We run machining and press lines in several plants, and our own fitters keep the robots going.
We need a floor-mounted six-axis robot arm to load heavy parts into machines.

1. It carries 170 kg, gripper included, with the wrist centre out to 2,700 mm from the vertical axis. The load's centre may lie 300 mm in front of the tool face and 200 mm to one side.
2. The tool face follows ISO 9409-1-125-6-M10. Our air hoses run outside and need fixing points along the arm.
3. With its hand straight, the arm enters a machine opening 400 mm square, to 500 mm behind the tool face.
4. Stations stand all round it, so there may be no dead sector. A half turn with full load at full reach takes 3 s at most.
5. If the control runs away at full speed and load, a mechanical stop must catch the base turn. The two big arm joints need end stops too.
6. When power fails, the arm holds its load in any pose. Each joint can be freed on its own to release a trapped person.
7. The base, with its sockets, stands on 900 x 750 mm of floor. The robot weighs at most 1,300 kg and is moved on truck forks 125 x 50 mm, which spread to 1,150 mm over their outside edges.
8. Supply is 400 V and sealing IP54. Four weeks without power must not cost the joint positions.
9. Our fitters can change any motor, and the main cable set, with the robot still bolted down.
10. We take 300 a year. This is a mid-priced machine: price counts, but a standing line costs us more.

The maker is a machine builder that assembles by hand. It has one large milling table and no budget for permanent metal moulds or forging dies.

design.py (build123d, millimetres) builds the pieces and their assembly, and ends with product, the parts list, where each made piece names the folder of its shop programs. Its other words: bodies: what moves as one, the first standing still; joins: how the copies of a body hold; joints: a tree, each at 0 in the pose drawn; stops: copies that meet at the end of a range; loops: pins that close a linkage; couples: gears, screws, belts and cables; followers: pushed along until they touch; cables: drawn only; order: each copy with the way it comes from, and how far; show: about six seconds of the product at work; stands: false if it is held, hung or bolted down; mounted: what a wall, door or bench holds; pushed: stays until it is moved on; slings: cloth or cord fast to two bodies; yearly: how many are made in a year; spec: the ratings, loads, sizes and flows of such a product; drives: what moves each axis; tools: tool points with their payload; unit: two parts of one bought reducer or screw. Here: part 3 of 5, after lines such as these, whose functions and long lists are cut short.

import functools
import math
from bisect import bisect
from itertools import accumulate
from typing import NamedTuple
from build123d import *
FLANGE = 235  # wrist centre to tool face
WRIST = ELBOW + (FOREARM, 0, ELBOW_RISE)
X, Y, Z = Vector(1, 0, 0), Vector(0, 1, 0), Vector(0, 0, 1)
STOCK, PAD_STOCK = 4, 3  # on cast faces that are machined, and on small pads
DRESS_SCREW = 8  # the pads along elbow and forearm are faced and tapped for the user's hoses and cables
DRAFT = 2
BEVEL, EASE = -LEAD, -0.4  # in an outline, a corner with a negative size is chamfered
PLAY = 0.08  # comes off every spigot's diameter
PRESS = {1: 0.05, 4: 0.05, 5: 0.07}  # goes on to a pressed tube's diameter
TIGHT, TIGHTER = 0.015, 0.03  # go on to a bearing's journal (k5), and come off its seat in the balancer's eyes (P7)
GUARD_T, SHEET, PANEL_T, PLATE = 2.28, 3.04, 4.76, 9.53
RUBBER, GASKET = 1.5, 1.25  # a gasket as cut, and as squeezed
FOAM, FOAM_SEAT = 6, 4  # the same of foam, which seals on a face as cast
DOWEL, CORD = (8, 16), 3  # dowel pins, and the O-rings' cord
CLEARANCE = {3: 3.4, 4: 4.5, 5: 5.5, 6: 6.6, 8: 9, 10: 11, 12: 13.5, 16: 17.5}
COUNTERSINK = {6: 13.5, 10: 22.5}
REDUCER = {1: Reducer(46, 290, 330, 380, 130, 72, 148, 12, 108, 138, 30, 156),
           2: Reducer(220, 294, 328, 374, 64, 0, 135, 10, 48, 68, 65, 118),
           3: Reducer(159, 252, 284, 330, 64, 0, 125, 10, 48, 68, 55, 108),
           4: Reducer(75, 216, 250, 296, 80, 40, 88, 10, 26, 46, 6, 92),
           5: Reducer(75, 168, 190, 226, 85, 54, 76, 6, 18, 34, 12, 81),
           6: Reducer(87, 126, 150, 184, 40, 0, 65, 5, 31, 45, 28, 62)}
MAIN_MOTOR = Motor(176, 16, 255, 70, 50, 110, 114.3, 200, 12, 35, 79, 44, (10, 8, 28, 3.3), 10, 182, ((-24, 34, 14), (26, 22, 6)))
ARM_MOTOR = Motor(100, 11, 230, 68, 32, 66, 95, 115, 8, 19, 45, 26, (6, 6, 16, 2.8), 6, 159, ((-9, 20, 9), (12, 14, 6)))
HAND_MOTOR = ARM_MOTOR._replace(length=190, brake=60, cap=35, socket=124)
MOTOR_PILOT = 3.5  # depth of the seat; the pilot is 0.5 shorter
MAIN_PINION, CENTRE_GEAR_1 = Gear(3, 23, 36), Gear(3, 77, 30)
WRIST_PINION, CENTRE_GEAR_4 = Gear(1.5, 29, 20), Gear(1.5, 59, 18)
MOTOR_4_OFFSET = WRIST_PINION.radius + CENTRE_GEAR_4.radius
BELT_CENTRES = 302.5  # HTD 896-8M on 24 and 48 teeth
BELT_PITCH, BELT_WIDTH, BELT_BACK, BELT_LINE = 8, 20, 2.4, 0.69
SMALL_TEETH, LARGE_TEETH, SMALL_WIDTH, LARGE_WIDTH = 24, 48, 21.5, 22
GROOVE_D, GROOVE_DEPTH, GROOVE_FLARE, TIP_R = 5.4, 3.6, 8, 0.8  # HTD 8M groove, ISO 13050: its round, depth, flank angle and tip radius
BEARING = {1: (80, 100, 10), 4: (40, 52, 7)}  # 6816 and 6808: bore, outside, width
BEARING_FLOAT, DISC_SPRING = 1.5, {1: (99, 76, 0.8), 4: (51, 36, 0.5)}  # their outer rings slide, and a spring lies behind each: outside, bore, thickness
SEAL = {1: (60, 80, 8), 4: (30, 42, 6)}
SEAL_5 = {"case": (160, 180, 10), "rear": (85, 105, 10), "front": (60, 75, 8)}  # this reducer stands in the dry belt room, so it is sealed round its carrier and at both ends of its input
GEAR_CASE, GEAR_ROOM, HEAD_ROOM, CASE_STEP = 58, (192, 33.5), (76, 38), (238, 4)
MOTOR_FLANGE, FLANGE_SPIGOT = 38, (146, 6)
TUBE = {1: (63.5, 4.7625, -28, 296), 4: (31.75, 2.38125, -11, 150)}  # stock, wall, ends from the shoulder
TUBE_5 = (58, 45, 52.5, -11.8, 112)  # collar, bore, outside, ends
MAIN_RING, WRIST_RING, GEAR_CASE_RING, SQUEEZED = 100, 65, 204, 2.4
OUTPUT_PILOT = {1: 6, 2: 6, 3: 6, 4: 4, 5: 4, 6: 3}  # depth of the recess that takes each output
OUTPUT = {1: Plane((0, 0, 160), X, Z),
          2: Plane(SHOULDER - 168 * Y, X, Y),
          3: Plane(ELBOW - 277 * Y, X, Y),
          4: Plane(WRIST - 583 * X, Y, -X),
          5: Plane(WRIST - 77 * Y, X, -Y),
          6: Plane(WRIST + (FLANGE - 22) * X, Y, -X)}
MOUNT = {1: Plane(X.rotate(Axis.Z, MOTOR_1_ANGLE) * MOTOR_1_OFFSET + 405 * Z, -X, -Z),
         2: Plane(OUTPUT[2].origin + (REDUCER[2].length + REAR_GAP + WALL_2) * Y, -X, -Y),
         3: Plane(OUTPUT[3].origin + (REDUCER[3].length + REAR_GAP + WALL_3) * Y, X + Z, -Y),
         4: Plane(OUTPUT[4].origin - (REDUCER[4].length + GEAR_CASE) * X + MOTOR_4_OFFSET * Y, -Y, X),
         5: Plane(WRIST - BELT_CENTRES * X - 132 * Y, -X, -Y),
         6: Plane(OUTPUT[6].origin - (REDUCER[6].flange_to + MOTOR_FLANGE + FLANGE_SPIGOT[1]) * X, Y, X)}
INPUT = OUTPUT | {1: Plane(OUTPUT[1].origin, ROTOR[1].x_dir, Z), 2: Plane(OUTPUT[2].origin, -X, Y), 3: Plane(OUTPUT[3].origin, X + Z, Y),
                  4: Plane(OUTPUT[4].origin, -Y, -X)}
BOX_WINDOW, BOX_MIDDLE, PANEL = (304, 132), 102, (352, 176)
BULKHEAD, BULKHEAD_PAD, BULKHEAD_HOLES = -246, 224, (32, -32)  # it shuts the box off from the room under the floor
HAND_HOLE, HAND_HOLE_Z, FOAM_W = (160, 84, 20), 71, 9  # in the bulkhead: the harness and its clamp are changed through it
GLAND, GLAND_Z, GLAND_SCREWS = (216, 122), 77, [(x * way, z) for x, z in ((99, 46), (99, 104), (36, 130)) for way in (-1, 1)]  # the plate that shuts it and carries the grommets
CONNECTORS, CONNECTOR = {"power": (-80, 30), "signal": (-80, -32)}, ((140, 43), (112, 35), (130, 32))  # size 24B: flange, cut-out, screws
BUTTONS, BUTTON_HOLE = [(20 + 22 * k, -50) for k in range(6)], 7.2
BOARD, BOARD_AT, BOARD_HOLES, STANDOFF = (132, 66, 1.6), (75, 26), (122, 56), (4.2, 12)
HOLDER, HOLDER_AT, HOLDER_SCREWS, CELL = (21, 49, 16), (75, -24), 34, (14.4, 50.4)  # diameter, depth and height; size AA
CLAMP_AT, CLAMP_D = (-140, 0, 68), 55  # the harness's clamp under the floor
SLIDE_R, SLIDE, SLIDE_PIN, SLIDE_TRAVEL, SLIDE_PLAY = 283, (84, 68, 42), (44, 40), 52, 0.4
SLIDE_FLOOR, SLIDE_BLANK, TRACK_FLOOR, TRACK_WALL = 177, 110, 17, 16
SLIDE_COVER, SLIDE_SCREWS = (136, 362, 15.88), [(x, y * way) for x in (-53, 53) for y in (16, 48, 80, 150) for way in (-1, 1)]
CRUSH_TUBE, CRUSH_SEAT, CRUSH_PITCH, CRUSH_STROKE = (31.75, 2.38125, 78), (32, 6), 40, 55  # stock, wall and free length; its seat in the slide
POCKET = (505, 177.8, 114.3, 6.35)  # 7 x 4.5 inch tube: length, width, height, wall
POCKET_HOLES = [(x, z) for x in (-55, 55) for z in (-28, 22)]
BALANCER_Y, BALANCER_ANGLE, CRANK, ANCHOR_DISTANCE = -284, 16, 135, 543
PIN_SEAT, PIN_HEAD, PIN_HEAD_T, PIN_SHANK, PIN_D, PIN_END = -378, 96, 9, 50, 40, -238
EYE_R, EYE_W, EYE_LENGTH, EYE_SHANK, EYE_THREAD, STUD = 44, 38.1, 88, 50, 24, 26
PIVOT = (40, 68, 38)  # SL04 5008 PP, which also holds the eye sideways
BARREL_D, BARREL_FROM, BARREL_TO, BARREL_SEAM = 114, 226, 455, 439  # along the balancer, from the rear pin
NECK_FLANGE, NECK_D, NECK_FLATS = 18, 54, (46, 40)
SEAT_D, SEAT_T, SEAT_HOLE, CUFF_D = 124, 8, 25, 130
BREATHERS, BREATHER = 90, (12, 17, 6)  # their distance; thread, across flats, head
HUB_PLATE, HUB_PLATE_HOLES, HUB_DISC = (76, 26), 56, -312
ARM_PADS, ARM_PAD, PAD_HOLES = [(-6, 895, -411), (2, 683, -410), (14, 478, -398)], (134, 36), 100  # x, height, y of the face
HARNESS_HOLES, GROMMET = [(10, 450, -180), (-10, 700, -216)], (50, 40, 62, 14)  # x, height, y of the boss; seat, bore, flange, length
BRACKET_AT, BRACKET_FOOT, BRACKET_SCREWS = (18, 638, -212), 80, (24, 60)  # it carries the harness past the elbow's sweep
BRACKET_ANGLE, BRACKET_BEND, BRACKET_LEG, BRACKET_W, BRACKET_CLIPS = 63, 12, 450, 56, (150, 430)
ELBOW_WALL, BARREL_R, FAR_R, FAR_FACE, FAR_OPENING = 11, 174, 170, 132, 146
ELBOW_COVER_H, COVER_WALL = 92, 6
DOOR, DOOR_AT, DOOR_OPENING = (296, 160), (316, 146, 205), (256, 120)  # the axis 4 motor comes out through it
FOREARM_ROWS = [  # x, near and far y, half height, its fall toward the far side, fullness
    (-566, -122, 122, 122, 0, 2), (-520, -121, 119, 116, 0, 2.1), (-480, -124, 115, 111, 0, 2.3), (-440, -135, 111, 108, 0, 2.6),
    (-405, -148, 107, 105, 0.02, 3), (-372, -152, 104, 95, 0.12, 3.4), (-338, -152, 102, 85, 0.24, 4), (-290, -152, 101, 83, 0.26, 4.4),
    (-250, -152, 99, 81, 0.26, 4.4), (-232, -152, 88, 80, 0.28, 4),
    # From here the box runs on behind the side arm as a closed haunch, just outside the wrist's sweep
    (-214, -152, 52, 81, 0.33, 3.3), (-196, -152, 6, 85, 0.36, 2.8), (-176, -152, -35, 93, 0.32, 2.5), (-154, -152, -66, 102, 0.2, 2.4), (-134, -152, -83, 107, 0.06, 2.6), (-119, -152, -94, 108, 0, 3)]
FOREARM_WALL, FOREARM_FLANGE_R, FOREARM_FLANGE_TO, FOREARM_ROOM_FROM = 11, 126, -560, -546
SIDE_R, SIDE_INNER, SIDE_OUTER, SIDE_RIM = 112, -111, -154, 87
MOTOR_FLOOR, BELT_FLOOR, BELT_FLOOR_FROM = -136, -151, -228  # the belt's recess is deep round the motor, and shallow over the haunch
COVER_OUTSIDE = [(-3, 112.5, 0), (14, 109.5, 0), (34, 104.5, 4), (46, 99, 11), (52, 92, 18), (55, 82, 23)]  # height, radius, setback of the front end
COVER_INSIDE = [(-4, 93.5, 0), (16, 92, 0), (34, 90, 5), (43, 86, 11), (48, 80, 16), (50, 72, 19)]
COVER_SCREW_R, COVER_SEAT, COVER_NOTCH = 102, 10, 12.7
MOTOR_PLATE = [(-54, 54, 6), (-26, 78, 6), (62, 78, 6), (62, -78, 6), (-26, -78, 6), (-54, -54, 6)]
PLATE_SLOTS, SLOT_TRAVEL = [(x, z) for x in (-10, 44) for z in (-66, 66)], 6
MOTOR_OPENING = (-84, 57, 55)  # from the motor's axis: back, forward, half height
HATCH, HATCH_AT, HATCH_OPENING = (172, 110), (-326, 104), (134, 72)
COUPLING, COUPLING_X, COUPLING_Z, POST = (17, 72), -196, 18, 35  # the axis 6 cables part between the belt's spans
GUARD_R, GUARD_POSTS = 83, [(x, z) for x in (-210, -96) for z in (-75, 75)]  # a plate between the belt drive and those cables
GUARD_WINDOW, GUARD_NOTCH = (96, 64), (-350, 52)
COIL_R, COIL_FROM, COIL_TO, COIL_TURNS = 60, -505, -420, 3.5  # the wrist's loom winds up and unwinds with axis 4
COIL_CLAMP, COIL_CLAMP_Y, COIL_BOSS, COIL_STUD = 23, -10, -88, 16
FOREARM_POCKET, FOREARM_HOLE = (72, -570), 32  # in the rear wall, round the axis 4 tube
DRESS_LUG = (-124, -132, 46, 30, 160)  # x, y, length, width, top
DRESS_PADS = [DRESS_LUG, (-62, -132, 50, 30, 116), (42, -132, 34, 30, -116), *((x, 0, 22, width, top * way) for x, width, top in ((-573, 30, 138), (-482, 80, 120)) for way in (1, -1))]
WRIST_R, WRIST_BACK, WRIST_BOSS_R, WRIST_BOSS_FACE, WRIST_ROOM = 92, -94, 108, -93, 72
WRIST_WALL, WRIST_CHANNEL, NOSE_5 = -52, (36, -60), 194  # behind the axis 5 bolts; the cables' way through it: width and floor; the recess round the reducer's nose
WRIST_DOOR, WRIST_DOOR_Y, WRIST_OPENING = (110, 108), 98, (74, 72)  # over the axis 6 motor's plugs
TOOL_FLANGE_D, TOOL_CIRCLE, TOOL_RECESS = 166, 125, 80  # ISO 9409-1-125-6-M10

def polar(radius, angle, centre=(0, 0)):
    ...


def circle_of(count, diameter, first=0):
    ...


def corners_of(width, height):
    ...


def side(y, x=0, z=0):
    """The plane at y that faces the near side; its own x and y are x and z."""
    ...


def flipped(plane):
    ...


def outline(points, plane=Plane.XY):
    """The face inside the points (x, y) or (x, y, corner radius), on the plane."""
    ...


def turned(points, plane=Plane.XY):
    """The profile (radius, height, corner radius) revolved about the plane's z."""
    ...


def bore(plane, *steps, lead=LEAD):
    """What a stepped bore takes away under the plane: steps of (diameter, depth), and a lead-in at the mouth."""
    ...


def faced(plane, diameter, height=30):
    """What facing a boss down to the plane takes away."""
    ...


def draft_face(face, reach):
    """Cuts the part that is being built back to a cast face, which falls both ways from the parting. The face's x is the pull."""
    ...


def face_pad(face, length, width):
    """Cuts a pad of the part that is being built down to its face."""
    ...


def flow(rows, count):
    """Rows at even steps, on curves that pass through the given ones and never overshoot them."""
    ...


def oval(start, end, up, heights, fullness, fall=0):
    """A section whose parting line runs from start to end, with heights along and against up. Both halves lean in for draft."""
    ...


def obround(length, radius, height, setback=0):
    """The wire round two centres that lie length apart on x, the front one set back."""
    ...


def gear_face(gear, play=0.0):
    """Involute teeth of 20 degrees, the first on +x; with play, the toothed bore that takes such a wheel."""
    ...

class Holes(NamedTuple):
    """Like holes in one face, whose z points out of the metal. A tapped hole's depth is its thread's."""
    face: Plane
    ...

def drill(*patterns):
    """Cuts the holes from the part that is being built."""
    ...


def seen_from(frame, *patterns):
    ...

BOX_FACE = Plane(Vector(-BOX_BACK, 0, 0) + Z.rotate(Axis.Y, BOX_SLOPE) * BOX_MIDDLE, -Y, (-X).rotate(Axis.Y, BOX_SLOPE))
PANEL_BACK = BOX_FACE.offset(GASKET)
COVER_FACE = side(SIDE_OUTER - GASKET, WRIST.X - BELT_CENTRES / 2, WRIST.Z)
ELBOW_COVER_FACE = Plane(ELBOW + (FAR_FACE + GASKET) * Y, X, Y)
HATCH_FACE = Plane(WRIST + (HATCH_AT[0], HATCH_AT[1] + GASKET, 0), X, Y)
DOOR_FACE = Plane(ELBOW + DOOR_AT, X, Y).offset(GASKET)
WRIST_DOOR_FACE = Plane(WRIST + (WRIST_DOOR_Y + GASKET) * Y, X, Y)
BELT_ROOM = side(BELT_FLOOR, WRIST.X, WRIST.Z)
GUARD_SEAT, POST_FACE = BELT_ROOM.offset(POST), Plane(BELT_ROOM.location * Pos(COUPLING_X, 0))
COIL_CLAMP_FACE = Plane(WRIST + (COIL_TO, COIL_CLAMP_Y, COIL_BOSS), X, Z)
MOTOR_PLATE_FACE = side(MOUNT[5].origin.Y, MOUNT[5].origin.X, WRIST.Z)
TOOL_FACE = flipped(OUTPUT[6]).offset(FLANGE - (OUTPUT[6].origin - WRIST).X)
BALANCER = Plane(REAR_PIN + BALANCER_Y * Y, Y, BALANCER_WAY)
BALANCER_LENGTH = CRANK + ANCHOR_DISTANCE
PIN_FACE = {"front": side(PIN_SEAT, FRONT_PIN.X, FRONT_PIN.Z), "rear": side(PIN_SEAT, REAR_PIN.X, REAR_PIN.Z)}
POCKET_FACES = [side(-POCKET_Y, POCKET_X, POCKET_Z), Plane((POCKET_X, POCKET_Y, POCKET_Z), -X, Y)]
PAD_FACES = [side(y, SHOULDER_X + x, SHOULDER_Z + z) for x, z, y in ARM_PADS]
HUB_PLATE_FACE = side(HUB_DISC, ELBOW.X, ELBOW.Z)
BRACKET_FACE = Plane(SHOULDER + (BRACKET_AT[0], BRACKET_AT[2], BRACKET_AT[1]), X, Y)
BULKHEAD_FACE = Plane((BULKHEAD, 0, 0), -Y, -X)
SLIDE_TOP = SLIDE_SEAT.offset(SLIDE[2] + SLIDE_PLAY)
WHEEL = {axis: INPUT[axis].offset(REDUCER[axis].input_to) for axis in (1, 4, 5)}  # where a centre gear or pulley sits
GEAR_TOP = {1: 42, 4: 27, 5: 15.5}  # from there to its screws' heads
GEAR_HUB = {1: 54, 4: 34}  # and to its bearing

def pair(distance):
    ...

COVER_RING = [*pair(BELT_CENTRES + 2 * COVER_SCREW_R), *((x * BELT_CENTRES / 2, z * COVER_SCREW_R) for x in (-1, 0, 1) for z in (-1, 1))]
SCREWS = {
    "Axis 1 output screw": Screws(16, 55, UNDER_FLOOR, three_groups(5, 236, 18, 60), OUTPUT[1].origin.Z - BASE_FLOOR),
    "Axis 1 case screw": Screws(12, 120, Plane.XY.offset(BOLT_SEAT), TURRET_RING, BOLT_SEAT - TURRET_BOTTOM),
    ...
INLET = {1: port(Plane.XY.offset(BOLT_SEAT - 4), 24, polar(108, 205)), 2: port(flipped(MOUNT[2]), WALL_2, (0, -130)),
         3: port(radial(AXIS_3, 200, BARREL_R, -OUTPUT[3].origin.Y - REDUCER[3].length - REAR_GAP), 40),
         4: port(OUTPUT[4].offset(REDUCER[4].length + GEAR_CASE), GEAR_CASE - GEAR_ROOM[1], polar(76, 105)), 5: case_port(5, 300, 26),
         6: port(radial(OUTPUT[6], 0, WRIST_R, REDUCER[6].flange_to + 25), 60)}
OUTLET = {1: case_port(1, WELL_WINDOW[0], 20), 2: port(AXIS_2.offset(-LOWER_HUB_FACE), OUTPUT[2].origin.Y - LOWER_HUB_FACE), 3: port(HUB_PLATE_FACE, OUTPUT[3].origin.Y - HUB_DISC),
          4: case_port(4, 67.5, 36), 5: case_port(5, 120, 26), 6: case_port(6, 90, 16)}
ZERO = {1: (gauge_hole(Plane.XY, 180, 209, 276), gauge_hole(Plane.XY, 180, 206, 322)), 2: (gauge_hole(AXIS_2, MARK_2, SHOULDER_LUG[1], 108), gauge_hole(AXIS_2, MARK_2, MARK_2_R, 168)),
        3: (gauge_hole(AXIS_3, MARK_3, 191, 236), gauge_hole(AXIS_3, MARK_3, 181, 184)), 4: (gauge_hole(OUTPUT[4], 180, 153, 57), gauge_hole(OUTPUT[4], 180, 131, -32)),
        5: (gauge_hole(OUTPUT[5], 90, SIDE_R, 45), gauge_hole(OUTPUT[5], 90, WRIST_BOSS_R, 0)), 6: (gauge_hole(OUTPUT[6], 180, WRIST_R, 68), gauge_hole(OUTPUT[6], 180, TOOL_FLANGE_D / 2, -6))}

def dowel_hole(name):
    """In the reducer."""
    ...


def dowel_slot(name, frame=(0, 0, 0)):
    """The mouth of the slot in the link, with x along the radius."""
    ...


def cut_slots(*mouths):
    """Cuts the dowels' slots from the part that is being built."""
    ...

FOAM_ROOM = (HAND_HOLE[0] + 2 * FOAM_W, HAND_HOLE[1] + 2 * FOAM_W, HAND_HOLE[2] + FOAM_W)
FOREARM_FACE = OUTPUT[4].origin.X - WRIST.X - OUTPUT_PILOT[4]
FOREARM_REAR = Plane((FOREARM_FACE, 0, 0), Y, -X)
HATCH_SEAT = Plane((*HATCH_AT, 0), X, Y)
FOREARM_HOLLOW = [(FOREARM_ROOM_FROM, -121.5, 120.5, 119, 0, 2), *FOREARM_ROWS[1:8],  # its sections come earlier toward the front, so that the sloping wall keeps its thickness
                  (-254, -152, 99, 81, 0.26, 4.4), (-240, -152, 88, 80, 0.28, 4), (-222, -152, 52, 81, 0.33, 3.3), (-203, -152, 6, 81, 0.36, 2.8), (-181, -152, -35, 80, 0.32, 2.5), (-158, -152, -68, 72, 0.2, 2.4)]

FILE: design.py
def forearm_loft(rows, wall, count):
    rows = [(x, near + wall, far - wall, half - wall, fall, full) for x, near, far, half, fall, full in rows]
    return Solid.make_loft([oval(Vector(x, near, 0), Vector(x, far, 0), Z, (half, half), full, fall) for x, near, far, half, fall, full in flow(rows, count)])


@functools.cache
def forearm_body():
    """The outside as cast."""
    lean = SIDE_R * math.tan(math.radians(1.3))
    with BuildPart() as plate:  # the side arm that carries axis 5
        with BuildSketch(side(SIDE_INNER + 10, -BELT_CENTRES / 2)):
            SlotCenterToCenter(BELT_CENTRES, 2 * SIDE_R)
        extrude(amount=SIDE_INNER - SIDE_OUTER + 20)
        extrude(outline([(SIDE_INNER + 2 + lean, 0), (SIDE_INNER + 2, SIDE_R + 2), (SIDE_OUTER - 2, SIDE_R + 2), (SIDE_OUTER - 2 - lean, 0), (SIDE_OUTER - 2, -SIDE_R - 2), (SIDE_INNER + 2, -SIDE_R - 2)], Plane.YZ),
                500, both=True, mode=Mode.INTERSECT)
    with BuildPart() as hatch:
        with BuildSketch(HATCH_SEAT.offset(5)):
            RectangleRounded(*HATCH, 36)
        extrude(amount=-42)
        draft_face(Plane(HATCH_SEAT.offset(3.5).origin, Z, Y), HATCH[0])
    with BuildPart() as body:
        add(forearm_loft(FOREARM_ROWS, 0, 36))
        draft_face(Plane((FOREARM_ROWS[-1][0] - 0.2, 0, 0), Z, X), 200)
        add(turned([(0, FOREARM_FACE - 8), (FOREARM_FLANGE_R, FOREARM_FACE - 8), (FOREARM_FLANGE_R, FOREARM_FLANGE_TO, 5), (0, FOREARM_FLANGE_TO + 4)], Plane.YZ))
        draft_face(Plane(FOREARM_REAR.offset(5).origin, Z, -X), 150)
        add([plate.part, hatch.part])
        with BuildSketch(ZERO[4][1].seen_from(WRIST).face):  # zero mark of axis 4
            RectangleRounded(24, 16, 5)
        extrude(amount=-14)
        for x, y, length, width, top in DRESS_PADS:
            with BuildSketch(Plane.XY.offset(math.copysign(94, top))):
                with Locations((x, y)):
                    RectangleRounded(length + 3, width + 3, 5)
            extrude(amount=math.copysign(abs(top) + PAD_STOCK - 94, top), taper=DRAFT)
        x, y, length, width, top = DRESS_LUG  # a rib runs up to the tall one
        with BuildPart():
            extrude(outline([(x - 54, SIDE_R - 4), (x, SIDE_R - 4), (x, top - 8), (x - length / 2 + 4, top - 8)], side(y)), 8, both=True)
            extrude(outline([(y - 6, SIDE_R - 4), (y + 6, SIDE_R - 4), (y + 4.5, top), (y - 4.5, top)], Plane.YZ.offset(x)), 60, both=True, mode=Mode.INTERSECT)
    return body.part


@functools.cache
def forearm_prints():
    """The belt's recess, the reducer's bore and the hatch."""
    with BuildPart() as belt:
        with BuildSketch(side(MOTOR_FLOOR, -BELT_CENTRES / 2)):
            SlotCenterToCenter(BELT_CENTRES, 2 * SIDE_RIM)
        extrude(amount=55)
        step = [(BELT_FLOOR_FROM - 20, MOTOR_FLOOR), (BELT_FLOOR_FROM - 5, MOTOR_FLOOR, 5), (BELT_FLOOR_FROM + 2, BELT_FLOOR, 5), (SIDE_R, BELT_FLOOR), (SIDE_R, SIDE_INNER), (BELT_FLOOR_FROM - 20, SIDE_INNER)]
        extrude(outline(step), SIDE_R, both=True, mode=Mode.SUBTRACT)
        with BuildSketch(side(MOTOR_FLOOR - 55)):
            Circle(REDUCER[5].case / 2 - STOCK)
        extrude(amount=-110)
    with BuildPart() as hatch:
        with BuildSketch(HATCH_SEAT.offset(35)):
            RectangleRounded(*HATCH_OPENING, 26)
        extrude(amount=-80)
    return belt.part, hatch.part


@functools.cache
def forearm_core():
    back, front, half = MOTOR_OPENING
    with BuildPart() as core:
        add(forearm_loft(FOREARM_HOLLOW, FOREARM_WALL, 30))
        under = [(-460, SIDE_INNER + 2), (BELT_FLOOR_FROM + 6, SIDE_INNER + 2, 10), (BELT_FLOOR_FROM + 30, BELT_FLOOR + 22, 20), (0, BELT_FLOOR + 22), (0, -200), (-460, -200)]
        extrude(outline(under), 150, both=True, mode=Mode.SUBTRACT)  # metal under the motor plate, and under the guard's posts
        extrude(outline([(front, half, 12), (-48, half, 12), (back, 26, 12), (back, -26, 12), (-48, -half, 12), (front, -half, 12)], side(MOTOR_FLOOR - 5, -BELT_CENTRES)), MOTOR_FLOOR - 5 - 60)
        with BuildSketch(HATCH_SEAT):  # metal behind the hatch's rear screw
            with Locations(SCREWS["Hatch screw"].points[0]):
                Circle(8)
        extrude(amount=-17, mode=Mode.SUBTRACT)
        with BuildSketch(Plane((COIL_TO, COIL_CLAMP_Y, COIL_BOSS))):  # boss of the coil's clamp
            Circle(10)
        extrude(amount=-12, taper=-10, mode=Mode.SUBTRACT)
        add(turned([(0, FOREARM_POCKET[1]), (FOREARM_POCKET[0] / 2, FOREARM_POCKET[1], 8), (FOREARM_POCKET[0] / 2 + 8, FOREARM_ROOM_FROM + 4), (0, FOREARM_ROOM_FROM + 4)], Plane.YZ))
        add(list(forearm_prints()))
    return core.part


FOREARM_HOLES = seen_from(WRIST, SCREWS["Axis 4 output screw"].tapped()._replace(beyond=3), SCREWS["Axis 5 case screw"].tapped(),
                          SCREWS["Motor plate screw"].tapped(), SCREWS["Side cover screw"].tapped(), SCREWS["Hatch screw"].tapped(), Holes(BELT_ROOM, [(COUPLING_X, 0), *GUARD_POSTS], 6, 12, "tapped"),
                          Holes(flipped(COIL_CLAMP_FACE).offset(22), [(0, 0)], 8, 22, "tapped through"), ZERO[4][1], ZERO[5][0])
DRESS_FACES = [Plane((x, y, top), X if length > width else Y, Z * top) for x, y, length, width, top in DRESS_PADS]  # each with its x along the pad
DRESS_SIZES = [sorted(pad[2:4], reverse=True) for pad in DRESS_PADS]
FOREARM_HOLES += [Holes(face, pair(long - 20) if long > 40 else [(0, 0)], DRESS_SCREW, 13, "tapped", 2) for face, (long, _) in zip(DRESS_FACES, DRESS_SIZES)]
FOREARM_SLOTS = {4: dowel_slot("Axis 4 output", WRIST), 5: dowel_slot("Axis 5 case", WRIST)}
PLATE_POCKET = [(-59, 56, 8), (-28, 81, 8), (68, 81, 8), (68, -81, 8), (-28, -81, 8), (-59, -56, 8)]


def make_forearm():
    inner = Plane((0, SIDE_INNER, 0), X, Y)
    with BuildPart() as forearm:
        add(forearm_body())
        add(forearm_core(), mode=Mode.SUBTRACT)
        add([faced(FOREARM_REAR, 300), bore(FOREARM_REAR, (REDUCER[4].output, OUTPUT_PILOT[4])), bore(FOREARM_REAR.offset(-OUTPUT_PILOT[4]), (SEAL[4][1], SEAL[4][2]), (FOREARM_HOLE, 16), lead=0.5)], mode=Mode.SUBTRACT)
        add([faced(side(SIDE_OUTER, -BELT_CENTRES / 2), 600), faced(inner, REDUCER[5].flange + 6, 8), bore(inner, (REDUCER[5].case, 50))], mode=Mode.SUBTRACT)
        with BuildSketch(HATCH_SEAT):
            RectangleRounded(HATCH[0] + 4, HATCH[1] + 4, 38)
        extrude(amount=8, mode=Mode.SUBTRACT)
        extrude(outline(PLATE_POCKET, side(MOUNT[5].origin.Y, -BELT_CENTRES)), 10, mode=Mode.SUBTRACT)
        for face, size in zip(DRESS_FACES, DRESS_SIZES):
            face_pad(face, *size)
        cut_slots(*FOREARM_SLOTS.values())
        drill(*FOREARM_HOLES)
    return forearm.part


# ================================================================ wrist body, about the wrist centre
WRIST_FRONT = OUTPUT[6].origin.X - WRIST.X - REDUCER[6].flange_to - MOTOR_FLANGE
WRIST_DOOR_SEAT = Plane((0, WRIST_DOOR_Y, 0), X, Y)


@functools.cache
def wrist_body():
    """The outside as cast."""
    with BuildPart() as body:
        add(turned([(0, WRIST_BACK), (WRIST_R, WRIST_BACK + 3, 48), (WRIST_R, WRIST_FRONT + 6), (0, WRIST_FRONT + 6)], Plane.YZ))
        add(turned([(0, 20), (70, 20), (WRIST_BOSS_R, 68, 14), (WRIST_BOSS_R, 6 - WRIST_BOSS_FACE), (0, 6 - WRIST_BOSS_FACE)], side(0)))
        draft_face(Plane((WRIST_FRONT + 4.5, 0, 0), Z, X), 120)
        draft_face(Plane((0, WRIST_BOSS_FACE - 4.5, 0), Z, -Y), 120)
        with BuildSketch(WRIST_DOOR_SEAT.offset(5)):  # frame of the hatch
            RectangleRounded(*WRIST_DOOR, 46)
        extrude(amount=-44)
        draft_face(Plane(WRIST_DOOR_SEAT.offset(3.5).origin, Z, Y), WRIST_DOOR[0])
    return body.part

@functools.cache
def wrist_prints():
    well = STOCK - OUTPUT[5].origin.Y
    with BuildPart() as door:
        with BuildSketch(WRIST_DOOR_SEAT.offset(30)):
            RectangleRounded(*WRIST_OPENING, 28)
        extrude(amount=-70)
    return (door.part, turned([(0, WRIST_FRONT - 12), (WRIST_ROOM - 2, WRIST_FRONT - 12), (WRIST_ROOM - 2, WRIST_FRONT + 60), (0, WRIST_FRONT + 63)], Plane.YZ),
            turned([(0, 50), (TUBE_5[1] / 2, 50), (TUBE_5[1] / 2, well), (NOSE_5 / 2 - 18, well), (NOSE_5 / 2 - 18, well + 4), (NOSE_5 / 2 - STOCK, well + 4), (NOSE_5 / 2 - STOCK, 125), (0, 127)], side(0)))


@functools.cache
def wrist_core():
    with BuildPart() as core:
        add(turned([(0, WRIST_BACK + 12), (WRIST_ROOM + 8, WRIST_BACK + 14, 38), (WRIST_ROOM + 8, WRIST_FRONT - 44), (WRIST_ROOM - 3, WRIST_FRONT - 28), (WRIST_ROOM - 3, WRIST_FRONT - 10), (0, WRIST_FRONT - 10)], Plane.YZ))
        half, floor = WRIST_CHANNEL[0] / 2, WRIST_CHANNEL[1]
        wall = [(-100, WRIST_WALL), (-half - 6, WRIST_WALL), (-half, floor, 4), (half, floor, 4), (half + 6, WRIST_WALL), (86, WRIST_WALL), (98, floor), (140, floor), (140, -100), (-100, -100)]
        extrude(outline(wall), 100, both=True, mode=Mode.SUBTRACT)
        add(list(wrist_prints()))
    return core.part


WRIST_HOLES = seen_from(WRIST, SCREWS["Axis 5 output screw"].tapped()._replace(beyond=2.5), SCREWS["Axis 6 case screw"].tapped(), SCREWS["Wrist hatch screw"].tapped(), ZERO[5][1])
WRIST_SLOT = dowel_slot("Axis 5 output", WRIST)


def make_wrist():
    front, boss, floor = Plane.YZ.offset(WRIST_FRONT), side(WRIST_BOSS_FACE), side(OUTPUT[5].origin.Y)
    with BuildPart() as wrist:
        add(wrist_body())
        add(wrist_core(), mode=Mode.SUBTRACT)
        add([faced(front, 220), bore(front, (FLANGE_SPIGOT[0], FLANGE_SPIGOT[1] + 1))], mode=Mode.SUBTRACT)
        seat = floor.offset(OUTPUT_PILOT[5])
        add([faced(WRIST_DOOR_SEAT, 140), faced(boss, 240), faced(seat, NOSE_5), bore(seat, (REDUCER[5].output, OUTPUT_PILOT[5])), bore(floor, (TUBE_5[0], 0.2 - TUBE_5[3]), lead=0.5)], mode=Mode.SUBTRACT)
        cut_slots(WRIST_SLOT)
        drill(*WRIST_HOLES)
    return wrist.part


# ================================================================ cast covers, each on its joint face
def cover_loft(rows):
    return Solid.make_loft([obround(BELT_CENTRES, radius, height, setback) for height, radius, setback in flow(rows, 9)])


SIDE_COVER_HOLES = seen_from(COVER_FACE, SCREWS["Side cover screw"].clear(COVER_SEAT))
COVER_NOTCHES = [Plane((x, y, COVER_SEAT), (0, y, 0) if y else (x, 0, 0), Z) for x, y in COVER_RING]  # each opens along its x


def make_side_cover():
    with BuildPart() as cover:
        add(cover_loft(COVER_OUTSIDE))
        add(cover_loft(COVER_INSIDE), mode=Mode.SUBTRACT)
        split(bisect_by=Plane.XY, keep=Keep.TOP)
        with BuildSketch(*COVER_NOTCHES):
            with Locations((10, 0)):
                SlotCenterToCenter(20, COVER_NOTCH)
        extrude(amount=COVER_OUTSIDE[-1][0], mode=Mode.SUBTRACT)
        drill(*SIDE_COVER_HOLES)
    return cover.part


def elbow_cover_shapes():
    """The outside as cast, and the hollow with its print."""
    top, rim, dome = ELBOW_COVER_H, FAR_R - 3, FAR_OPENING - 2
    return (turned([(0, -3), (rim + 0.5, -3), (rim, 10, 1), (dome + 4, 10, 2), (dome, top, 50), (46, top, 3), (44, top + 5), (0, top + 5)]),
            turned([(0, -33), (dome - 5, -33), (dome - 2, -3), (dome - COVER_WALL, top - COVER_WALL, 44), (44, top - COVER_WALL, 4), (38, top - 12), (0, top - 12)]))


ELBOW_COVER_HOLES = seen_from(ELBOW_COVER_FACE, SCREWS["Elbow cover screw"].clear(8))
ELBOW_COVER_COUNTERBORES = seen_from(ELBOW_COVER_FACE, SCREWS["Elbow cover screw"].sunk(4))
COVER_GROMMET = ELBOW_COVER_H + 2


def make_elbow_cover():
    boss, (outside, hollow) = Plane.XY.offset(COVER_GROMMET), elbow_cover_shapes()
    with BuildPart() as cover:
        add(outside)
        add(hollow, mode=Mode.SUBTRACT)
        split(bisect_by=Plane.XY, keep=Keep.TOP)
        add([faced(boss, 100), bore(boss, (GROMMET[0], 20))], mode=Mode.SUBTRACT)
        drill(*ELBOW_COVER_COUNTERBORES, *ELBOW_COVER_HOLES)
    return cover.part


# ================================================================ gears and pulleys
def cut_teeth(gear, start):
    with BuildSketch(Plane.XY.offset(start)) as gaps:
        Circle(gear.radius + 3 * gear.module)
        add(gear_face(gear), mode=Mode.SUBTRACT)
    extrude(gaps.sketch, gear.width, mode=Mode.SUBTRACT)


def cut_keyway(motor, width):
    with Locations((0, 0, width / 2)):
        Box(motor.shaft / 2 + motor.key[3], motor.key[0], width, align=(Align.MIN, Align.CENTER, Align.CENTER), mode=Mode.SUBTRACT)


def hub_profile(motor, radius, width, edge=BEVEL):
    return [(motor.shaft / 2, 0, EASE), (radius, 0, edge), (radius, width, edge), (motor.shaft / 2, width, EASE)]


def pinion_profile(gear, motor):
    return hub_profile(motor, gear.radius + gear.module, gear.width)


def pinion(gear, motor):
    with BuildPart() as wheel:
        add(turned(pinion_profile(gear, motor)))
        cut_teeth(gear, 0)
        cut_keyway(motor, gear.width)
    return wheel.part


def make_main_pinion():
    return pinion(MAIN_PINION, MAIN_MOTOR)


def make_wrist_pinion():
    return pinion(WRIST_PINION, ARM_MOTOR)


CENTRE_GEAR = {1: CENTRE_GEAR_1, 4: CENTRE_GEAR_4}
GEAR_BORE, GEAR_FOOT, GEAR_NECK, GEAR_SPIGOT, GEAR_PLAY = {1: 66, 4: 34}, {1: 126, 4: 76}, {1: 86, 4: 44}, 5, 0.03
GEAR_HOLES = {axis: seen_from(WHEEL[axis], SCREWS[f"Axis {axis} gear screw"].clear()) for axis in CENTRE_GEAR}


def centre_gear_profile(axis):
    """A spigot for the reducer's input, the foot, the teeth, and a neck with the bearing's journal."""
    gear, inside, spigot, journal = CENTRE_GEAR[axis], GEAR_BORE[axis] / 2, (REDUCER[axis].hollow - GEAR_PLAY) / 2, (BEARING[axis][0] + TIGHT) / 2
    tip, top, hub, foot, neck = gear.radius + gear.module, GEAR_TOP[axis], GEAR_HUB[axis], GEAR_FOOT[axis] / 2, GEAR_NECK[axis] / 2
    return [(inside, -GEAR_SPIGOT, EASE), (spigot, -GEAR_SPIGOT, BEVEL), (spigot, 0), (foot, 0, EASE), (foot, top - gear.width, 1), (tip, top - gear.width, BEVEL), (tip, top, BEVEL),
            (neck, top, 1), (neck, hub), (journal, hub), (journal, hub + BEARING[axis][2], BEVEL), (inside, hub + BEARING[axis][2], EASE)]


def make_centre_gear(axis):
    with BuildPart() as wheel:
        add(turned(centre_gear_profile(axis)))
        cut_teeth(CENTRE_GEAR[axis], GEAR_TOP[axis] - CENTRE_GEAR[axis].width)
        drill(*GEAR_HOLES[axis])
    return wheel.part


def washer_profile(size, screw):
    radius, thick, rim, hole = size[0] / 2, size[1], COUNTERSINK[screw] / 2, CLEARANCE[screw] / 2
    return [(hole, 0), (radius, 0, EASE), (radius, thick, EASE), (rim, thick), (hole, thick - rim + hole)]


def make_end_washer(size, screw):
    with BuildPart() as washer:
        add(turned(washer_profile(size, screw)))
    return washer.part


def pulley_radius(teeth):
    return round(teeth * BELT_PITCH / math.tau - BELT_LINE, 2)


def groove_centres(teeth):
    return circle_of(teeth, 2 * (pulley_radius(teeth) - GROOVE_DEPTH) + GROOVE_D)


def groove_edges(teeth, off=0):
    """The groove on +x, from one tooth's tip to the next: a tip radius, a flared flank, the round, and the same again. Or the line that runs so far off it."""
    tip, flare = pulley_radius(teeth), math.radians(GROOVE_FLARE)
    centre, along, into = Vector(groove_centres(teeth)[0]), Vector(math.cos(flare), math.sin(flare)), Vector(-math.sin(flare), math.cos(flare))
    start = centre + into * (GROOVE_D / 2 + TIP_R)
    corner = start + along * (math.sqrt(start.dot(along) ** 2 + (tip - TIP_R) ** 2 - start.length ** 2) - start.dot(along))
    out, reach = corner.normalized(), TIP_R + off
    side_of = [centre + into * (GROOVE_D / 2 - off), corner - into * reach, corner + (out - into).normalized() * reach, corner + out * reach]
    left, right = side_of, [Vector(p.X, -p.Y) for p in side_of]
    return [Edge.make_three_point_arc(*right[:0:-1]), Edge.make_line(right[1], right[0]), Edge.make_three_point_arc(right[0], centre - X * (GROOVE_D / 2 - off), left[0]),
            Edge.make_line(left[0], left[1]), Edge.make_three_point_arc(*left[1:])]


def cut_grooves(teeth, width):
    edges, step = groove_edges(teeth), 360 / teeth
    land = Edge.make_three_point_arc(edges[-1] @ 1, polar(pulley_radius(teeth), step / 2), (edges[0] @ 0).rotate(Axis.Z, step))
    with BuildSketch() as gaps:
        Circle(pulley_radius(teeth) + 2)
        add(Face(Wire([edge.rotate(Axis.Z, k * step) for k in range(teeth) for edge in (*edges, land)])), mode=Mode.SUBTRACT)
    extrude(gaps.sketch, width, mode=Mode.SUBTRACT)


SMALL_PULLEY = hub_profile(ARM_MOTOR, pulley_radius(SMALL_TEETH), SMALL_WIDTH, 0)
LARGE_PULLEY = [(28, 0, EASE), (REDUCER[5].bore / 2 - 0.08, 0), (REDUCER[5].bore / 2 - 0.08, -2.5, EASE), (66, -2.5, EASE), (66, 0), (pulley_radius(LARGE_TEETH), 0),
                (pulley_radius(LARGE_TEETH), LARGE_WIDTH), (46, LARGE_WIDTH, EASE), (46, GEAR_TOP[5], 1), (28, GEAR_TOP[5], BEVEL)]
PULLEY_HOLES = seen_from(WHEEL[5], SCREWS["Pulley screw"].clear())


def make_small_pulley():
    with BuildPart() as pulley:
        add(turned(SMALL_PULLEY))
        cut_grooves(SMALL_TEETH, SMALL_WIDTH)
        cut_keyway(ARM_MOTOR, SMALL_WIDTH)
    return pulley.part


def make_large_pulley():
    with BuildPart() as pulley:
        add(turned(LARGE_PULLEY))
        cut_grooves(LARGE_TEETH, LARGE_WIDTH)
        drill(*PULLEY_HOLES)
    return pulley.part


# ================================================================ cable tubes and motor mounts
def tube_profile(axis):
    """A steel tube is pressed in at one end, with the lip seal's track at the other. The aluminium one is pressed in by its collar, and the cables slide over its rounded mouth."""
    if axis == 5:
        collar, inside, outside, start, end = TUBE_5
        return [(inside / 2, start, BEVEL), ((collar + PRESS[5]) / 2, start, BEVEL), ((collar + PRESS[5]) / 2, 0), (outside / 2, 0), (outside / 2, end, EASE), (inside / 2, end, 3)]
    (stock, wall, start, end), track = TUBE[axis], SEAL[axis][0] / 2
    inside, seat, step = stock / 2 - wall, track + PRESS[axis] / 2, end - 18
    return [(inside, start, EASE), (seat, start, -0.6), (seat, 0), (stock / 2, 0), (stock / 2, step - 2), (track, step), (track, end, -0.6), (inside, end, EASE)]


def make_cable_tube(axis):
    with BuildPart() as tube:
        add(turned(tube_profile(axis)))
    return tube.part


GEAR_CASE_FACE = OUTPUT[4].offset(REDUCER[4].length)
BEARING_4_SEAT = HEAD_ROOM[1] + BEARING[4][2] + BEARING_FLOAT
TUBE_4_FACE = flipped(GEAR_CASE_FACE.offset(BEARING_4_SEAT))
RING_SEAT = GEAR_CASE_RING / 2 + CORD  # its recess also clears the reducer's turning output
GEAR_CASE_PROFILE = [(CASE_STEP[0] / 2, -CASE_STEP[1] + 0.5, BEVEL), (REDUCER[4].case / 2 - 1, -CASE_STEP[1] + 0.5, EASE), (REDUCER[4].case / 2 - 1, GEAR_CASE, -1.5),
                     (SEAL[4][0] / 2, GEAR_CASE, EASE), (SEAL[4][0] / 2, BEARING_4_SEAT, EASE),
                     (BEARING[4][1] / 2, BEARING_4_SEAT), (BEARING[4][1] / 2, HEAD_ROOM[1], -0.5), (HEAD_ROOM[0] / 2, HEAD_ROOM[1], 1), (HEAD_ROOM[0] / 2, GEAR_ROOM[1], EASE),
                     (GEAR_ROOM[0] / 2, GEAR_ROOM[1], 2), (GEAR_ROOM[0] / 2, SQUEEZED, EASE), (RING_SEAT, SQUEEZED), (RING_SEAT, 0, EASE), (CASE_STEP[0] / 2, 0)]
GEAR_CASE_HOLES = seen_from(GEAR_CASE_FACE, SCREWS["Gear case screw"].clear(), SCREWS["Gear case screw"].sunk(7), SCREWS["Axis 4 motor screw"].tapped(), INLET[4])
PINION_HOLE = 52


def make_gear_case():
    with BuildPart() as case:
        add(turned(GEAR_CASE_PROFILE))
        add(bore(Plane((MOTOR_4_OFFSET, 0, GEAR_CASE), X, Z), (ARM_MOTOR.pilot, MOTOR_PILOT), (PINION_HOLE, GEAR_CASE - GEAR_ROOM[1]), lead=0.5), mode=Mode.SUBTRACT)
        drill(*GEAR_CASE_HOLES)
    return case.part


MOTOR_FLANGE_FACE = OUTPUT[6].offset(REDUCER[6].flange_to)
MOTOR_FLANGE_END, CASE_6_ROOM = MOTOR_FLANGE + FLANGE_SPIGOT[1], REDUCER[6].length + 1 - REDUCER[6].flange_to
MOTOR_FLANGE_PROFILE = [(REDUCER[6].case / 2, 0, BEVEL), (WRIST_R, 0, BEVEL), (WRIST_R, MOTOR_FLANGE, BEVEL), ((FLANGE_SPIGOT[0] - PLAY) / 2, MOTOR_FLANGE), ((FLANGE_SPIGOT[0] - PLAY) / 2, MOTOR_FLANGE_END, BEVEL),
                        (HAND_MOTOR.pilot / 2, MOTOR_FLANGE_END, -0.5), (HAND_MOTOR.pilot / 2, MOTOR_FLANGE_END - MOTOR_PILOT), (PINION_HOLE / 2, MOTOR_FLANGE_END - MOTOR_PILOT, EASE),
                        (PINION_HOLE / 2, CASE_6_ROOM + 10), (40, CASE_6_ROOM + 10), (40, CASE_6_ROOM), (REDUCER[6].case / 2, CASE_6_ROOM)]
MOTOR_FLANGE_HOLES = seen_from(MOTOR_FLANGE_FACE, SCREWS["Axis 6 case screw"].clear(MOTOR_FLANGE, SCREWS["Axis 6 case screw"].grip - MOTOR_FLANGE),
                               SCREWS["Axis 6 motor screw"].tapped()._replace(beyond=2.5), INLET[6], ZERO[6][0])
MOTOR_FLANGE_SLOT = dowel_slot("Axis 6 case", MOTOR_FLANGE_FACE)


def make_motor_flange():
    with BuildPart() as flange:
        add(turned(MOTOR_FLANGE_PROFILE))
        cut_slots(MOTOR_FLANGE_SLOT)
        drill(*MOTOR_FLANGE_HOLES)
    return flange.part


MOTOR_PLATE_HOLES = seen_from(MOTOR_PLATE_FACE, SCREWS["Axis 5 motor screw"].tapped(PLATE))


def motor_plate_blank(hole):
    with BuildSketch() as blank:
        add(outline(MOTOR_PLATE))
        Circle(hole / 2, mode=Mode.SUBTRACT)
        with Locations(*PLATE_SLOTS):  # the belt is tensioned along these
            SlotCenterToCenter(SLOT_TRAVEL, CLEARANCE[8], mode=Mode.SUBTRACT)
    return blank.sketch


def make_motor_plate():
    with BuildPart() as plate:
        extrude(motor_plate_blank(ARM_MOTOR.pilot), PLATE)
        add(bore(flipped(Plane.XY), (ARM_MOTOR.pilot, 1), lead=0.5), mode=Mode.SUBTRACT)
        drill(*MOTOR_PLATE_HOLES)
    return plate.part


# ================================================================ tool flange: ISO 9409-1-125-6-M10, on its face
TOOL_T, TOOL_SPIGOT, TOOL_RECESS_DEPTH = FLANGE - (OUTPUT[6].origin - WRIST).X, (160, 8), 8
TOOL_PROFILE = [(0, -TOOL_T), (REDUCER[6].output / 2, -TOOL_T), (REDUCER[6].output / 2, -TOOL_T - OUTPUT_PILOT[6], BEVEL), (TOOL_FLANGE_D / 2, -TOOL_T - OUTPUT_PILOT[6], BEVEL),
                (TOOL_FLANGE_D / 2, -TOOL_SPIGOT[1], BEVEL), (TOOL_SPIGOT[0] / 2, -TOOL_SPIGOT[1]), (TOOL_SPIGOT[0] / 2, 0, BEVEL), (TOOL_RECESS / 2, 0, BEVEL), (TOOL_RECESS / 2, -TOOL_RECESS_DEPTH), (0, -TOOL_RECESS_DEPTH)]
TOOL_HOLES = [*seen_from(TOOL_FACE, SCREWS["Axis 6 output screw"].clear(), ZERO[6][1]),
              Holes(Plane.XY, circle_of(6, TOOL_CIRCLE), 10, 13, "tapped"), Holes(Plane.XY, [polar(TOOL_CIRCLE / 2, 90)], 10, 12, "reamed")]
TOOL_COUNTERBORES = seen_from(TOOL_FACE, SCREWS["Axis 6 output screw"].sunk(9))
TOOL_SLOT = dowel_slot("Axis 6 output", TOOL_FACE)


def make_tool_flange():
    with BuildPart() as flange:
        add(turned(TOOL_PROFILE))
        cut_slots(TOOL_SLOT)
        drill(*TOOL_COUNTERBORES, *TOOL_HOLES)
    return flange.part


# ================================================================ the balancer's fittings
PIN_SHOULDER = BALANCER_Y - PIVOT[2] / 2
PIN_PROFILE = [(0, PIN_SEAT - PIN_END), ((PIN_D - 0.03) / 2, PIN_SEAT - PIN_END, -1), ((PIN_D - 0.03) / 2, PIN_SEAT - PIN_SHOULDER), ((PIN_SHANK - 0.03) / 2, PIN_SEAT - PIN_SHOULDER, BEVEL),
               ((PIN_SHANK - 0.03) / 2, 0), (PIN_HEAD / 2, 0, EASE), (PIN_HEAD / 2, PIN_HEAD_T, BEVEL), (0, PIN_HEAD_T)]
PIN_HOLES = {"rear": seen_from(PIN_FACE["rear"], SCREWS["Rear pin screw"].clear())}
PIN_HOLES["front"] = [*PIN_HOLES["rear"], Holes(Plane.XY.offset(PIN_HEAD_T), [(0, 0)], 20, 24, "tapped")]  # takes a puller


def make_pin(end):
    with BuildPart() as pin:
        add(turned(PIN_PROFILE))
        drill(*PIN_HOLES[end])
    return pin.part


EYE_HOLE = Holes(Plane((EYE_LENGTH, 0, 0), Y, X), [(0, 0)], EYE_THREAD, STUD + 4, "tapped")


def eye_outline(length=EYE_LENGTH):
    with BuildSketch() as eye:
        Circle(EYE_R)
        Rectangle(length, EYE_SHANK, align=(Align.MIN, Align.CENTER))
        fillet(eye.vertices().group_by(Axis.X)[-2], 20)
    return eye.sketch


def make_eye():
    with BuildPart() as eye:
        extrude(eye_outline(), EYE_W / 2, both=True)
        add(bore(Plane.XY.offset(EYE_W / 2), (PIVOT[1] - TIGHTER, EYE_W)), mode=Mode.SUBTRACT)
        drill(EYE_HOLE)
    return eye.part


NECK_FACE = BALANCER.offset(BARREL_TO)
NECK_END = BALANCER_LENGTH - EYE_LENGTH - BARREL_TO
NECK_SPIGOT, RELIEF = (40, 5), (EYE_THREAD - 3, 4)
NECK_PROFILE = [(0, -NECK_SPIGOT[1]), ((NECK_SPIGOT[0] - PLAY) / 2, -NECK_SPIGOT[1], BEVEL), ((NECK_SPIGOT[0] - PLAY) / 2, 0), (BARREL_D / 2, 0, BEVEL), (BARREL_D / 2, NECK_FLANGE, -2),
                (NECK_D / 2, NECK_FLANGE, 4), (NECK_D / 2, NECK_END, -1.5), (EYE_THREAD / 2, NECK_END), (EYE_THREAD / 2, NECK_END + STUD, -1.5), (0, NECK_END + STUD)]
NECK_HOLES = seen_from(NECK_FACE, SCREWS["Neck screw"].clear())


def make_neck():
    with BuildPart() as neck:
        add(turned(NECK_PROFILE))
        with BuildSketch(Plane.XY.offset(NECK_END)):  # the thread's relief
            Circle(EYE_THREAD / 2)
            Circle(RELIEF[0] / 2, mode=Mode.SUBTRACT)
        extrude(amount=RELIEF[1], mode=Mode.SUBTRACT)
        with Locations(*((x, 0, NECK_END - NECK_FLATS[1] / 2) for x, _ in pair(NECK_FLATS[0] + 10))):
            Box(10, NECK_D, NECK_FLATS[1], mode=Mode.SUBTRACT)
        drill(*NECK_HOLES)
    return neck.part


SEAT_PROFILE = [(SEAT_HOLE / 2, 0), (SEAT_D / 2, 0, EASE), (SEAT_D / 2, SEAT_T, EASE), (SEAT_HOLE / 2, SEAT_T)]
BREATHER_HOLES = Holes(flipped(Plane.XY), [(0, y) for y, _ in pair(BREATHERS)], BREATHER[0], SEAT_T, "tapped through", fine=1.5)  # the bellows breathes a litre a stroke through two filters


def make_bellows_seat():
    with BuildPart() as seat:
        add(turned(SEAT_PROFILE))
        drill(BREATHER_HOLES)
    return seat.part


# ================================================================ axis 1 stop and harness bracket
SLIDE_PROFILE = [(0, 0), (SLIDE_BLANK / 2, 0, EASE), (SLIDE_BLANK / 2, SLIDE[2], EASE), (SLIDE_PIN[0] / 2, SLIDE[2], 2), (SLIDE_PIN[0] / 2, SLIDE[2] + SLIDE_PIN[1], -2), (0, SLIDE[2] + SLIDE_PIN[1])]
CRUSH_HOLES = [Holes(Plane((0, way * SLIDE[1] / 2, SLIDE[2] / 2), X, Y * way), pair(CRUSH_PITCH), *CRUSH_SEAT, "counterbored") for way in (-1, 1)]
CRUSH_PROFILE = [(CRUSH_TUBE[0] / 2 - CRUSH_TUBE[1], -CRUSH_SEAT[1]), (CRUSH_TUBE[0] / 2, -CRUSH_SEAT[1], EASE), (CRUSH_TUBE[0] / 2, CRUSH_TUBE[2], -1.5), (CRUSH_TUBE[0] / 2 - CRUSH_TUBE[1], CRUSH_TUBE[2])]


def make_stop_slide():
    with BuildPart() as slide:
        add(turned(SLIDE_PROFILE))
        Box(*SLIDE[:2], 2 * (SLIDE[2] + SLIDE_PIN[1]), mode=Mode.INTERSECT)
        drill(*CRUSH_HOLES)
    return slide.part


def make_crush_tube():
    """The chamfer at its free end starts the first fold. After a crash the slide is changed with its four tubes."""
    with BuildPart() as tube:
        add(turned(CRUSH_PROFILE))
    return tube.part


STOP_COVER_HOLES = seen_from(SLIDE_TOP, SCREWS["Stop cover screw"].clear())


def make_stop_cover(holes=STOP_COVER_HOLES):
    with BuildPart() as cover:
        with BuildSketch():
            RectangleRounded(*SLIDE_COVER[:2], 12)
            SlotCenterToCenter(2 * (SLIDE_TRAVEL + CRUSH_STROKE + 3), SLIDE_PIN[0] + 5, rotation=90, mode=Mode.SUBTRACT)
        extrude(amount=SLIDE_COVER[2])
        if holes:
            drill(*holes)
    return cover.part


BRACKET_HOLES = seen_from(BRACKET_FACE, SCREWS["Bracket screw"].clear(), SCREWS["Bracket clip screw"].tapped(PLATE))


def make_bracket():
    outer = BRACKET_BEND + PLATE
    corner, way = Vector(-outer * math.tan(math.radians(BRACKET_ANGLE / 2)), 0), Vector(polar(1, 180 - BRACKET_ANGLE))
    tip, up = corner + way * (BRACKET_LEG - corner.X), Vector(polar(PLATE, 90 - BRACKET_ANGLE))
    inner = (corner.X * BRACKET_BEND / outer, PLATE, BRACKET_BEND)
    with BuildPart() as bracket:
        extrude(outline([(BRACKET_FOOT, 0), (BRACKET_FOOT, PLATE), inner, tuple(tip + up)[:2], tuple(tip)[:2], (corner.X, 0, outer)], Plane.XZ), BRACKET_W / 2, both=True)
        drill(*BRACKET_HOLES)
    return bracket.part


# ================================================================ fork pocket, on its inner face
POCKET_R, ACCESS_D = 12.7, 28
POCKET_DRILLED = [Holes(Plane.XY.offset(POCKET[1]), POCKET_HOLES, ACCESS_D, POCKET[3]), *seen_from(POCKET_FACES[0], SCREWS["Near pocket screw"].clear())]


def make_fork_pocket():
    length, width, height, wall = POCKET
    with BuildPart() as pocket:
        with BuildSketch(Plane((0, 0, width / 2), Y, X)):
            RectangleRounded(height, width, POCKET_R)
            offset(amount=-wall, mode=Mode.SUBTRACT)
        extrude(amount=length / 2, both=True)
        drill(*POCKET_DRILLED)
    return pocket.part


# ================================================================ plates, gaskets and board
def flat_piece(sketch, screws, frame, thickness, window=None, tapped=()):
    """A sheet with clearance holes for a set of screws."""
    with BuildPart() as sheet:
        with BuildSketch():
            add(sketch)
            if window:
                add(window, mode=Mode.SUBTRACT)
            with Locations(*(tuple(frame.to_local_coords(place.position))[:2] for place in SCREWS[screws].places())):
                Circle(CLEARANCE[SCREWS[screws].size] / 2, mode=Mode.SUBTRACT)
        extrude(amount=thickness)
        if tapped:
            drill(*tapped)
    return sheet.part


PANEL_HOLES = [*seen_from(PANEL_BACK, *(SCREWS[name].tapped(PANEL_T) for name in ("Connector screw", "Battery screw"))),
               Holes(Plane.XY.offset(PANEL_T), [(BOARD_AT[0] + x, BOARD_AT[1] + y) for x, y in corners_of(*BOARD_HOLES)], STANDOFF[0], PANEL_T)]


def make_panel(holes=PANEL_HOLES):
    with BuildSketch() as openings:
        with Locations(*CONNECTORS.values()):
            RectangleRounded(*CONNECTOR[1], 2)
        with Locations(HOLDER_AT):
            Circle(HOLDER[0] / 2 + 0.3)
        with Locations(*BUTTONS):
            Circle(BUTTON_HOLE / 2)
    return flat_piece(RectangleRounded(*PANEL, 12), "Panel screw", PANEL_BACK, PANEL_T, openings.sketch, holes)


def make_panel_gasket():
    return flat_piece(RectangleRounded(*PANEL, 12), "Panel screw", BOX_FACE, RUBBER, RectangleRounded(*BOX_WINDOW, 14))


GLAND_HOLES = seen_from(BULKHEAD_FACE, SCREWS["Gland screw"].clear())


def make_gland_plate(holes=GLAND_HOLES):
    with BuildPart() as plate:
        with BuildSketch():
            with Locations((0, GLAND_Z)):
                RectangleRounded(*GLAND, 12)
            with Locations(*((y, CLAMP_AT[2]) for y in BULKHEAD_HOLES)):
                Circle(GROMMET[0] / 2, mode=Mode.SUBTRACT)
        extrude(amount=PLATE)
        if holes:
            drill(*holes)
    return plate.part


def make_gland_gasket():
    with BuildPart() as gasket:
        with BuildSketch():
            RectangleRounded(*FOAM_ROOM)
            RectangleRounded(*HAND_HOLE, mode=Mode.SUBTRACT)
        extrude(amount=FOAM)
    return gasket.part


def make_hatch():
    return flat_piece(RectangleRounded(*HATCH, 36), "Hatch screw", HATCH_FACE, SHEET)


def make_hatch_gasket():
    return flat_piece(RectangleRounded(*HATCH, 36), "Hatch screw", HATCH_FACE, RUBBER, RectangleRounded(*HATCH_OPENING, 26))


def make_elbow_hatch():
    return flat_piece(RectangleRounded(*DOOR, 36), "Elbow hatch screw", DOOR_FACE, SHEET)


def make_elbow_hatch_gasket():
    return flat_piece(RectangleRounded(*DOOR, 36), "Elbow hatch screw", DOOR_FACE, RUBBER, RectangleRounded(*DOOR_OPENING, 26))


def make_wrist_hatch():
    return flat_piece(RectangleRounded(*WRIST_DOOR, 46), "Wrist hatch screw", WRIST_DOOR_FACE, SHEET)


def make_wrist_hatch_gasket():
    return flat_piece(RectangleRounded(*WRIST_DOOR, 46), "Wrist hatch screw", WRIST_DOOR_FACE, RUBBER, RectangleRounded(*WRIST_OPENING, 28))


def make_belt_guard():
    with BuildSketch() as plate:
        with Locations((-BELT_CENTRES / 2, 0)):
            SlotCenterToCenter(BELT_CENTRES, 2 * GUARD_R)
    with BuildSketch() as openings:
        Circle(TUBE_5[2] / 2 + 2)
        with Locations((COUPLING_X, 0)):
            RectangleRounded(*GUARD_WINDOW, 10)
        with Locations((GUARD_NOTCH[0], 0)):
            RectangleRounded(GUARD_R, GUARD_NOTCH[1], 10, align=(Align.MAX, Align.CENTER))
    return flat_piece(plate.sketch, "Guard screw", GUARD_SEAT, GUARD_T, openings.sketch)


def make_side_gasket():
    return flat_piece(SlotCenterToCenter(BELT_CENTRES, 2 * SIDE_R - 2), "Side cover screw", COVER_FACE, RUBBER, SlotCenterToCenter(BELT_CENTRES, 2 * COVER_INSIDE[0][1]))


def make_elbow_gasket():
    return flat_piece(Circle(FAR_R - 3), "Elbow cover screw", ELBOW_COVER_FACE, RUBBER, Circle(FAR_OPENING))


def make_arm_plate():
    return flat_piece(SlotOverall(*ARM_PAD), "Arm plate screw", PAD_FACES[2], SHEET)


def make_hub_plate():
    return flat_piece(SlotOverall(*HUB_PLATE), "Hub plate screw", HUB_PLATE_FACE, SHEET)


BOARD_R = 3


def make_board():
    with BuildPart() as board:
        with BuildSketch():
            RectangleRounded(*BOARD[:2], BOARD_R)
            with Locations(*corners_of(*BOARD_HOLES)):
                Circle(3.2 / 2, mode=Mode.SUBTRACT)
        extrude(amount=BOARD[2])
    return board.part


# ================================================================ bought units
RUN = 0.1  # between the parts of a unit
GROOVE_AT = 5  # from a case's flange to its O-ring

SEAL_5_SEATS = {name: (flipped(Plane.XY), size[2] + 1) if name == "front" else (Plane.XY.offset(REDUCER[5].length), size[2]) for name, size in SEAL_5.items()}  # the face that each is bored from, and its depth


def ring_groove(size, face, depth):
    return turned([(size / 2, 0), (size / 2 + CORD + 1, 0), (size / 2 + CORD + 1, -depth), (size / 2, -depth)], face)


def waisted(radius, step, start, end):
    """A running face from start to end, whose middle third is stepped: the parts of a unit hold each other."""
    first, second = start + (end - start) / 3, end - (end - start) / 3
    return [(radius, start), (radius, first), (radius + step, first), (radius + step, second), (radius, second), (radius, end)]


def around(face, way):
    """The face that runs on this one: outside it (1) or inside it (-1)."""
    turn = math.copysign(RUN, face[2][0] - face[1][0]) * way
    return [(r + way * RUN, z + shift) for (r, z), shift in zip(face, (0, -turn, -turn, turn, turn, 0))]


def reducer_holes(axis):
    """The holes of the case, the output and the input."""
    r, screws = REDUCER[axis], SCREWS[f"Axis {axis} case screw"]
    case = [screws.tapped(r.flange_to - r.flange_from) if axis < 3 else screws.clear(r.flange_to - screws.seat.to_local_coords(OUTPUT[axis].origin).Z), dowel_hole(f"Axis {axis} case")]
    case += {1: [OUTLET[1]], 4: [SCREWS["Gear case screw"].tapped(), screws.sunk(7), OUTLET[4]], 5: [screws.sunk(9), INLET[5], OUTLET[5]], 6: [OUTLET[6]]}.get(axis, [])
    output = [dowel_hole(f"Axis {axis} output")]
    output += [Holes(flipped(OUTPUT[axis]), [(0, 0)], 12, r.input_from)] if axis in (2, 3) else []  # the grease's way out
    for name in ("outer", "inner") if axis == 3 else ("output",):
        bolts = SCREWS[f"Axis {axis} {name} screw"]
        output += [bolts.clear(), bolts.sunk(bolts.size + 1)] if axis in (2, 4, 5) else [bolts.tapped()]
    wheel = [SCREWS["Pulley screw" if axis == 5 else f"Axis {axis} gear screw"].tapped()] if r.hollow else []
    return seen_from(OUTPUT[axis], *case), seen_from(OUTPUT[axis], *output), seen_from(INPUT[axis], *wheel)
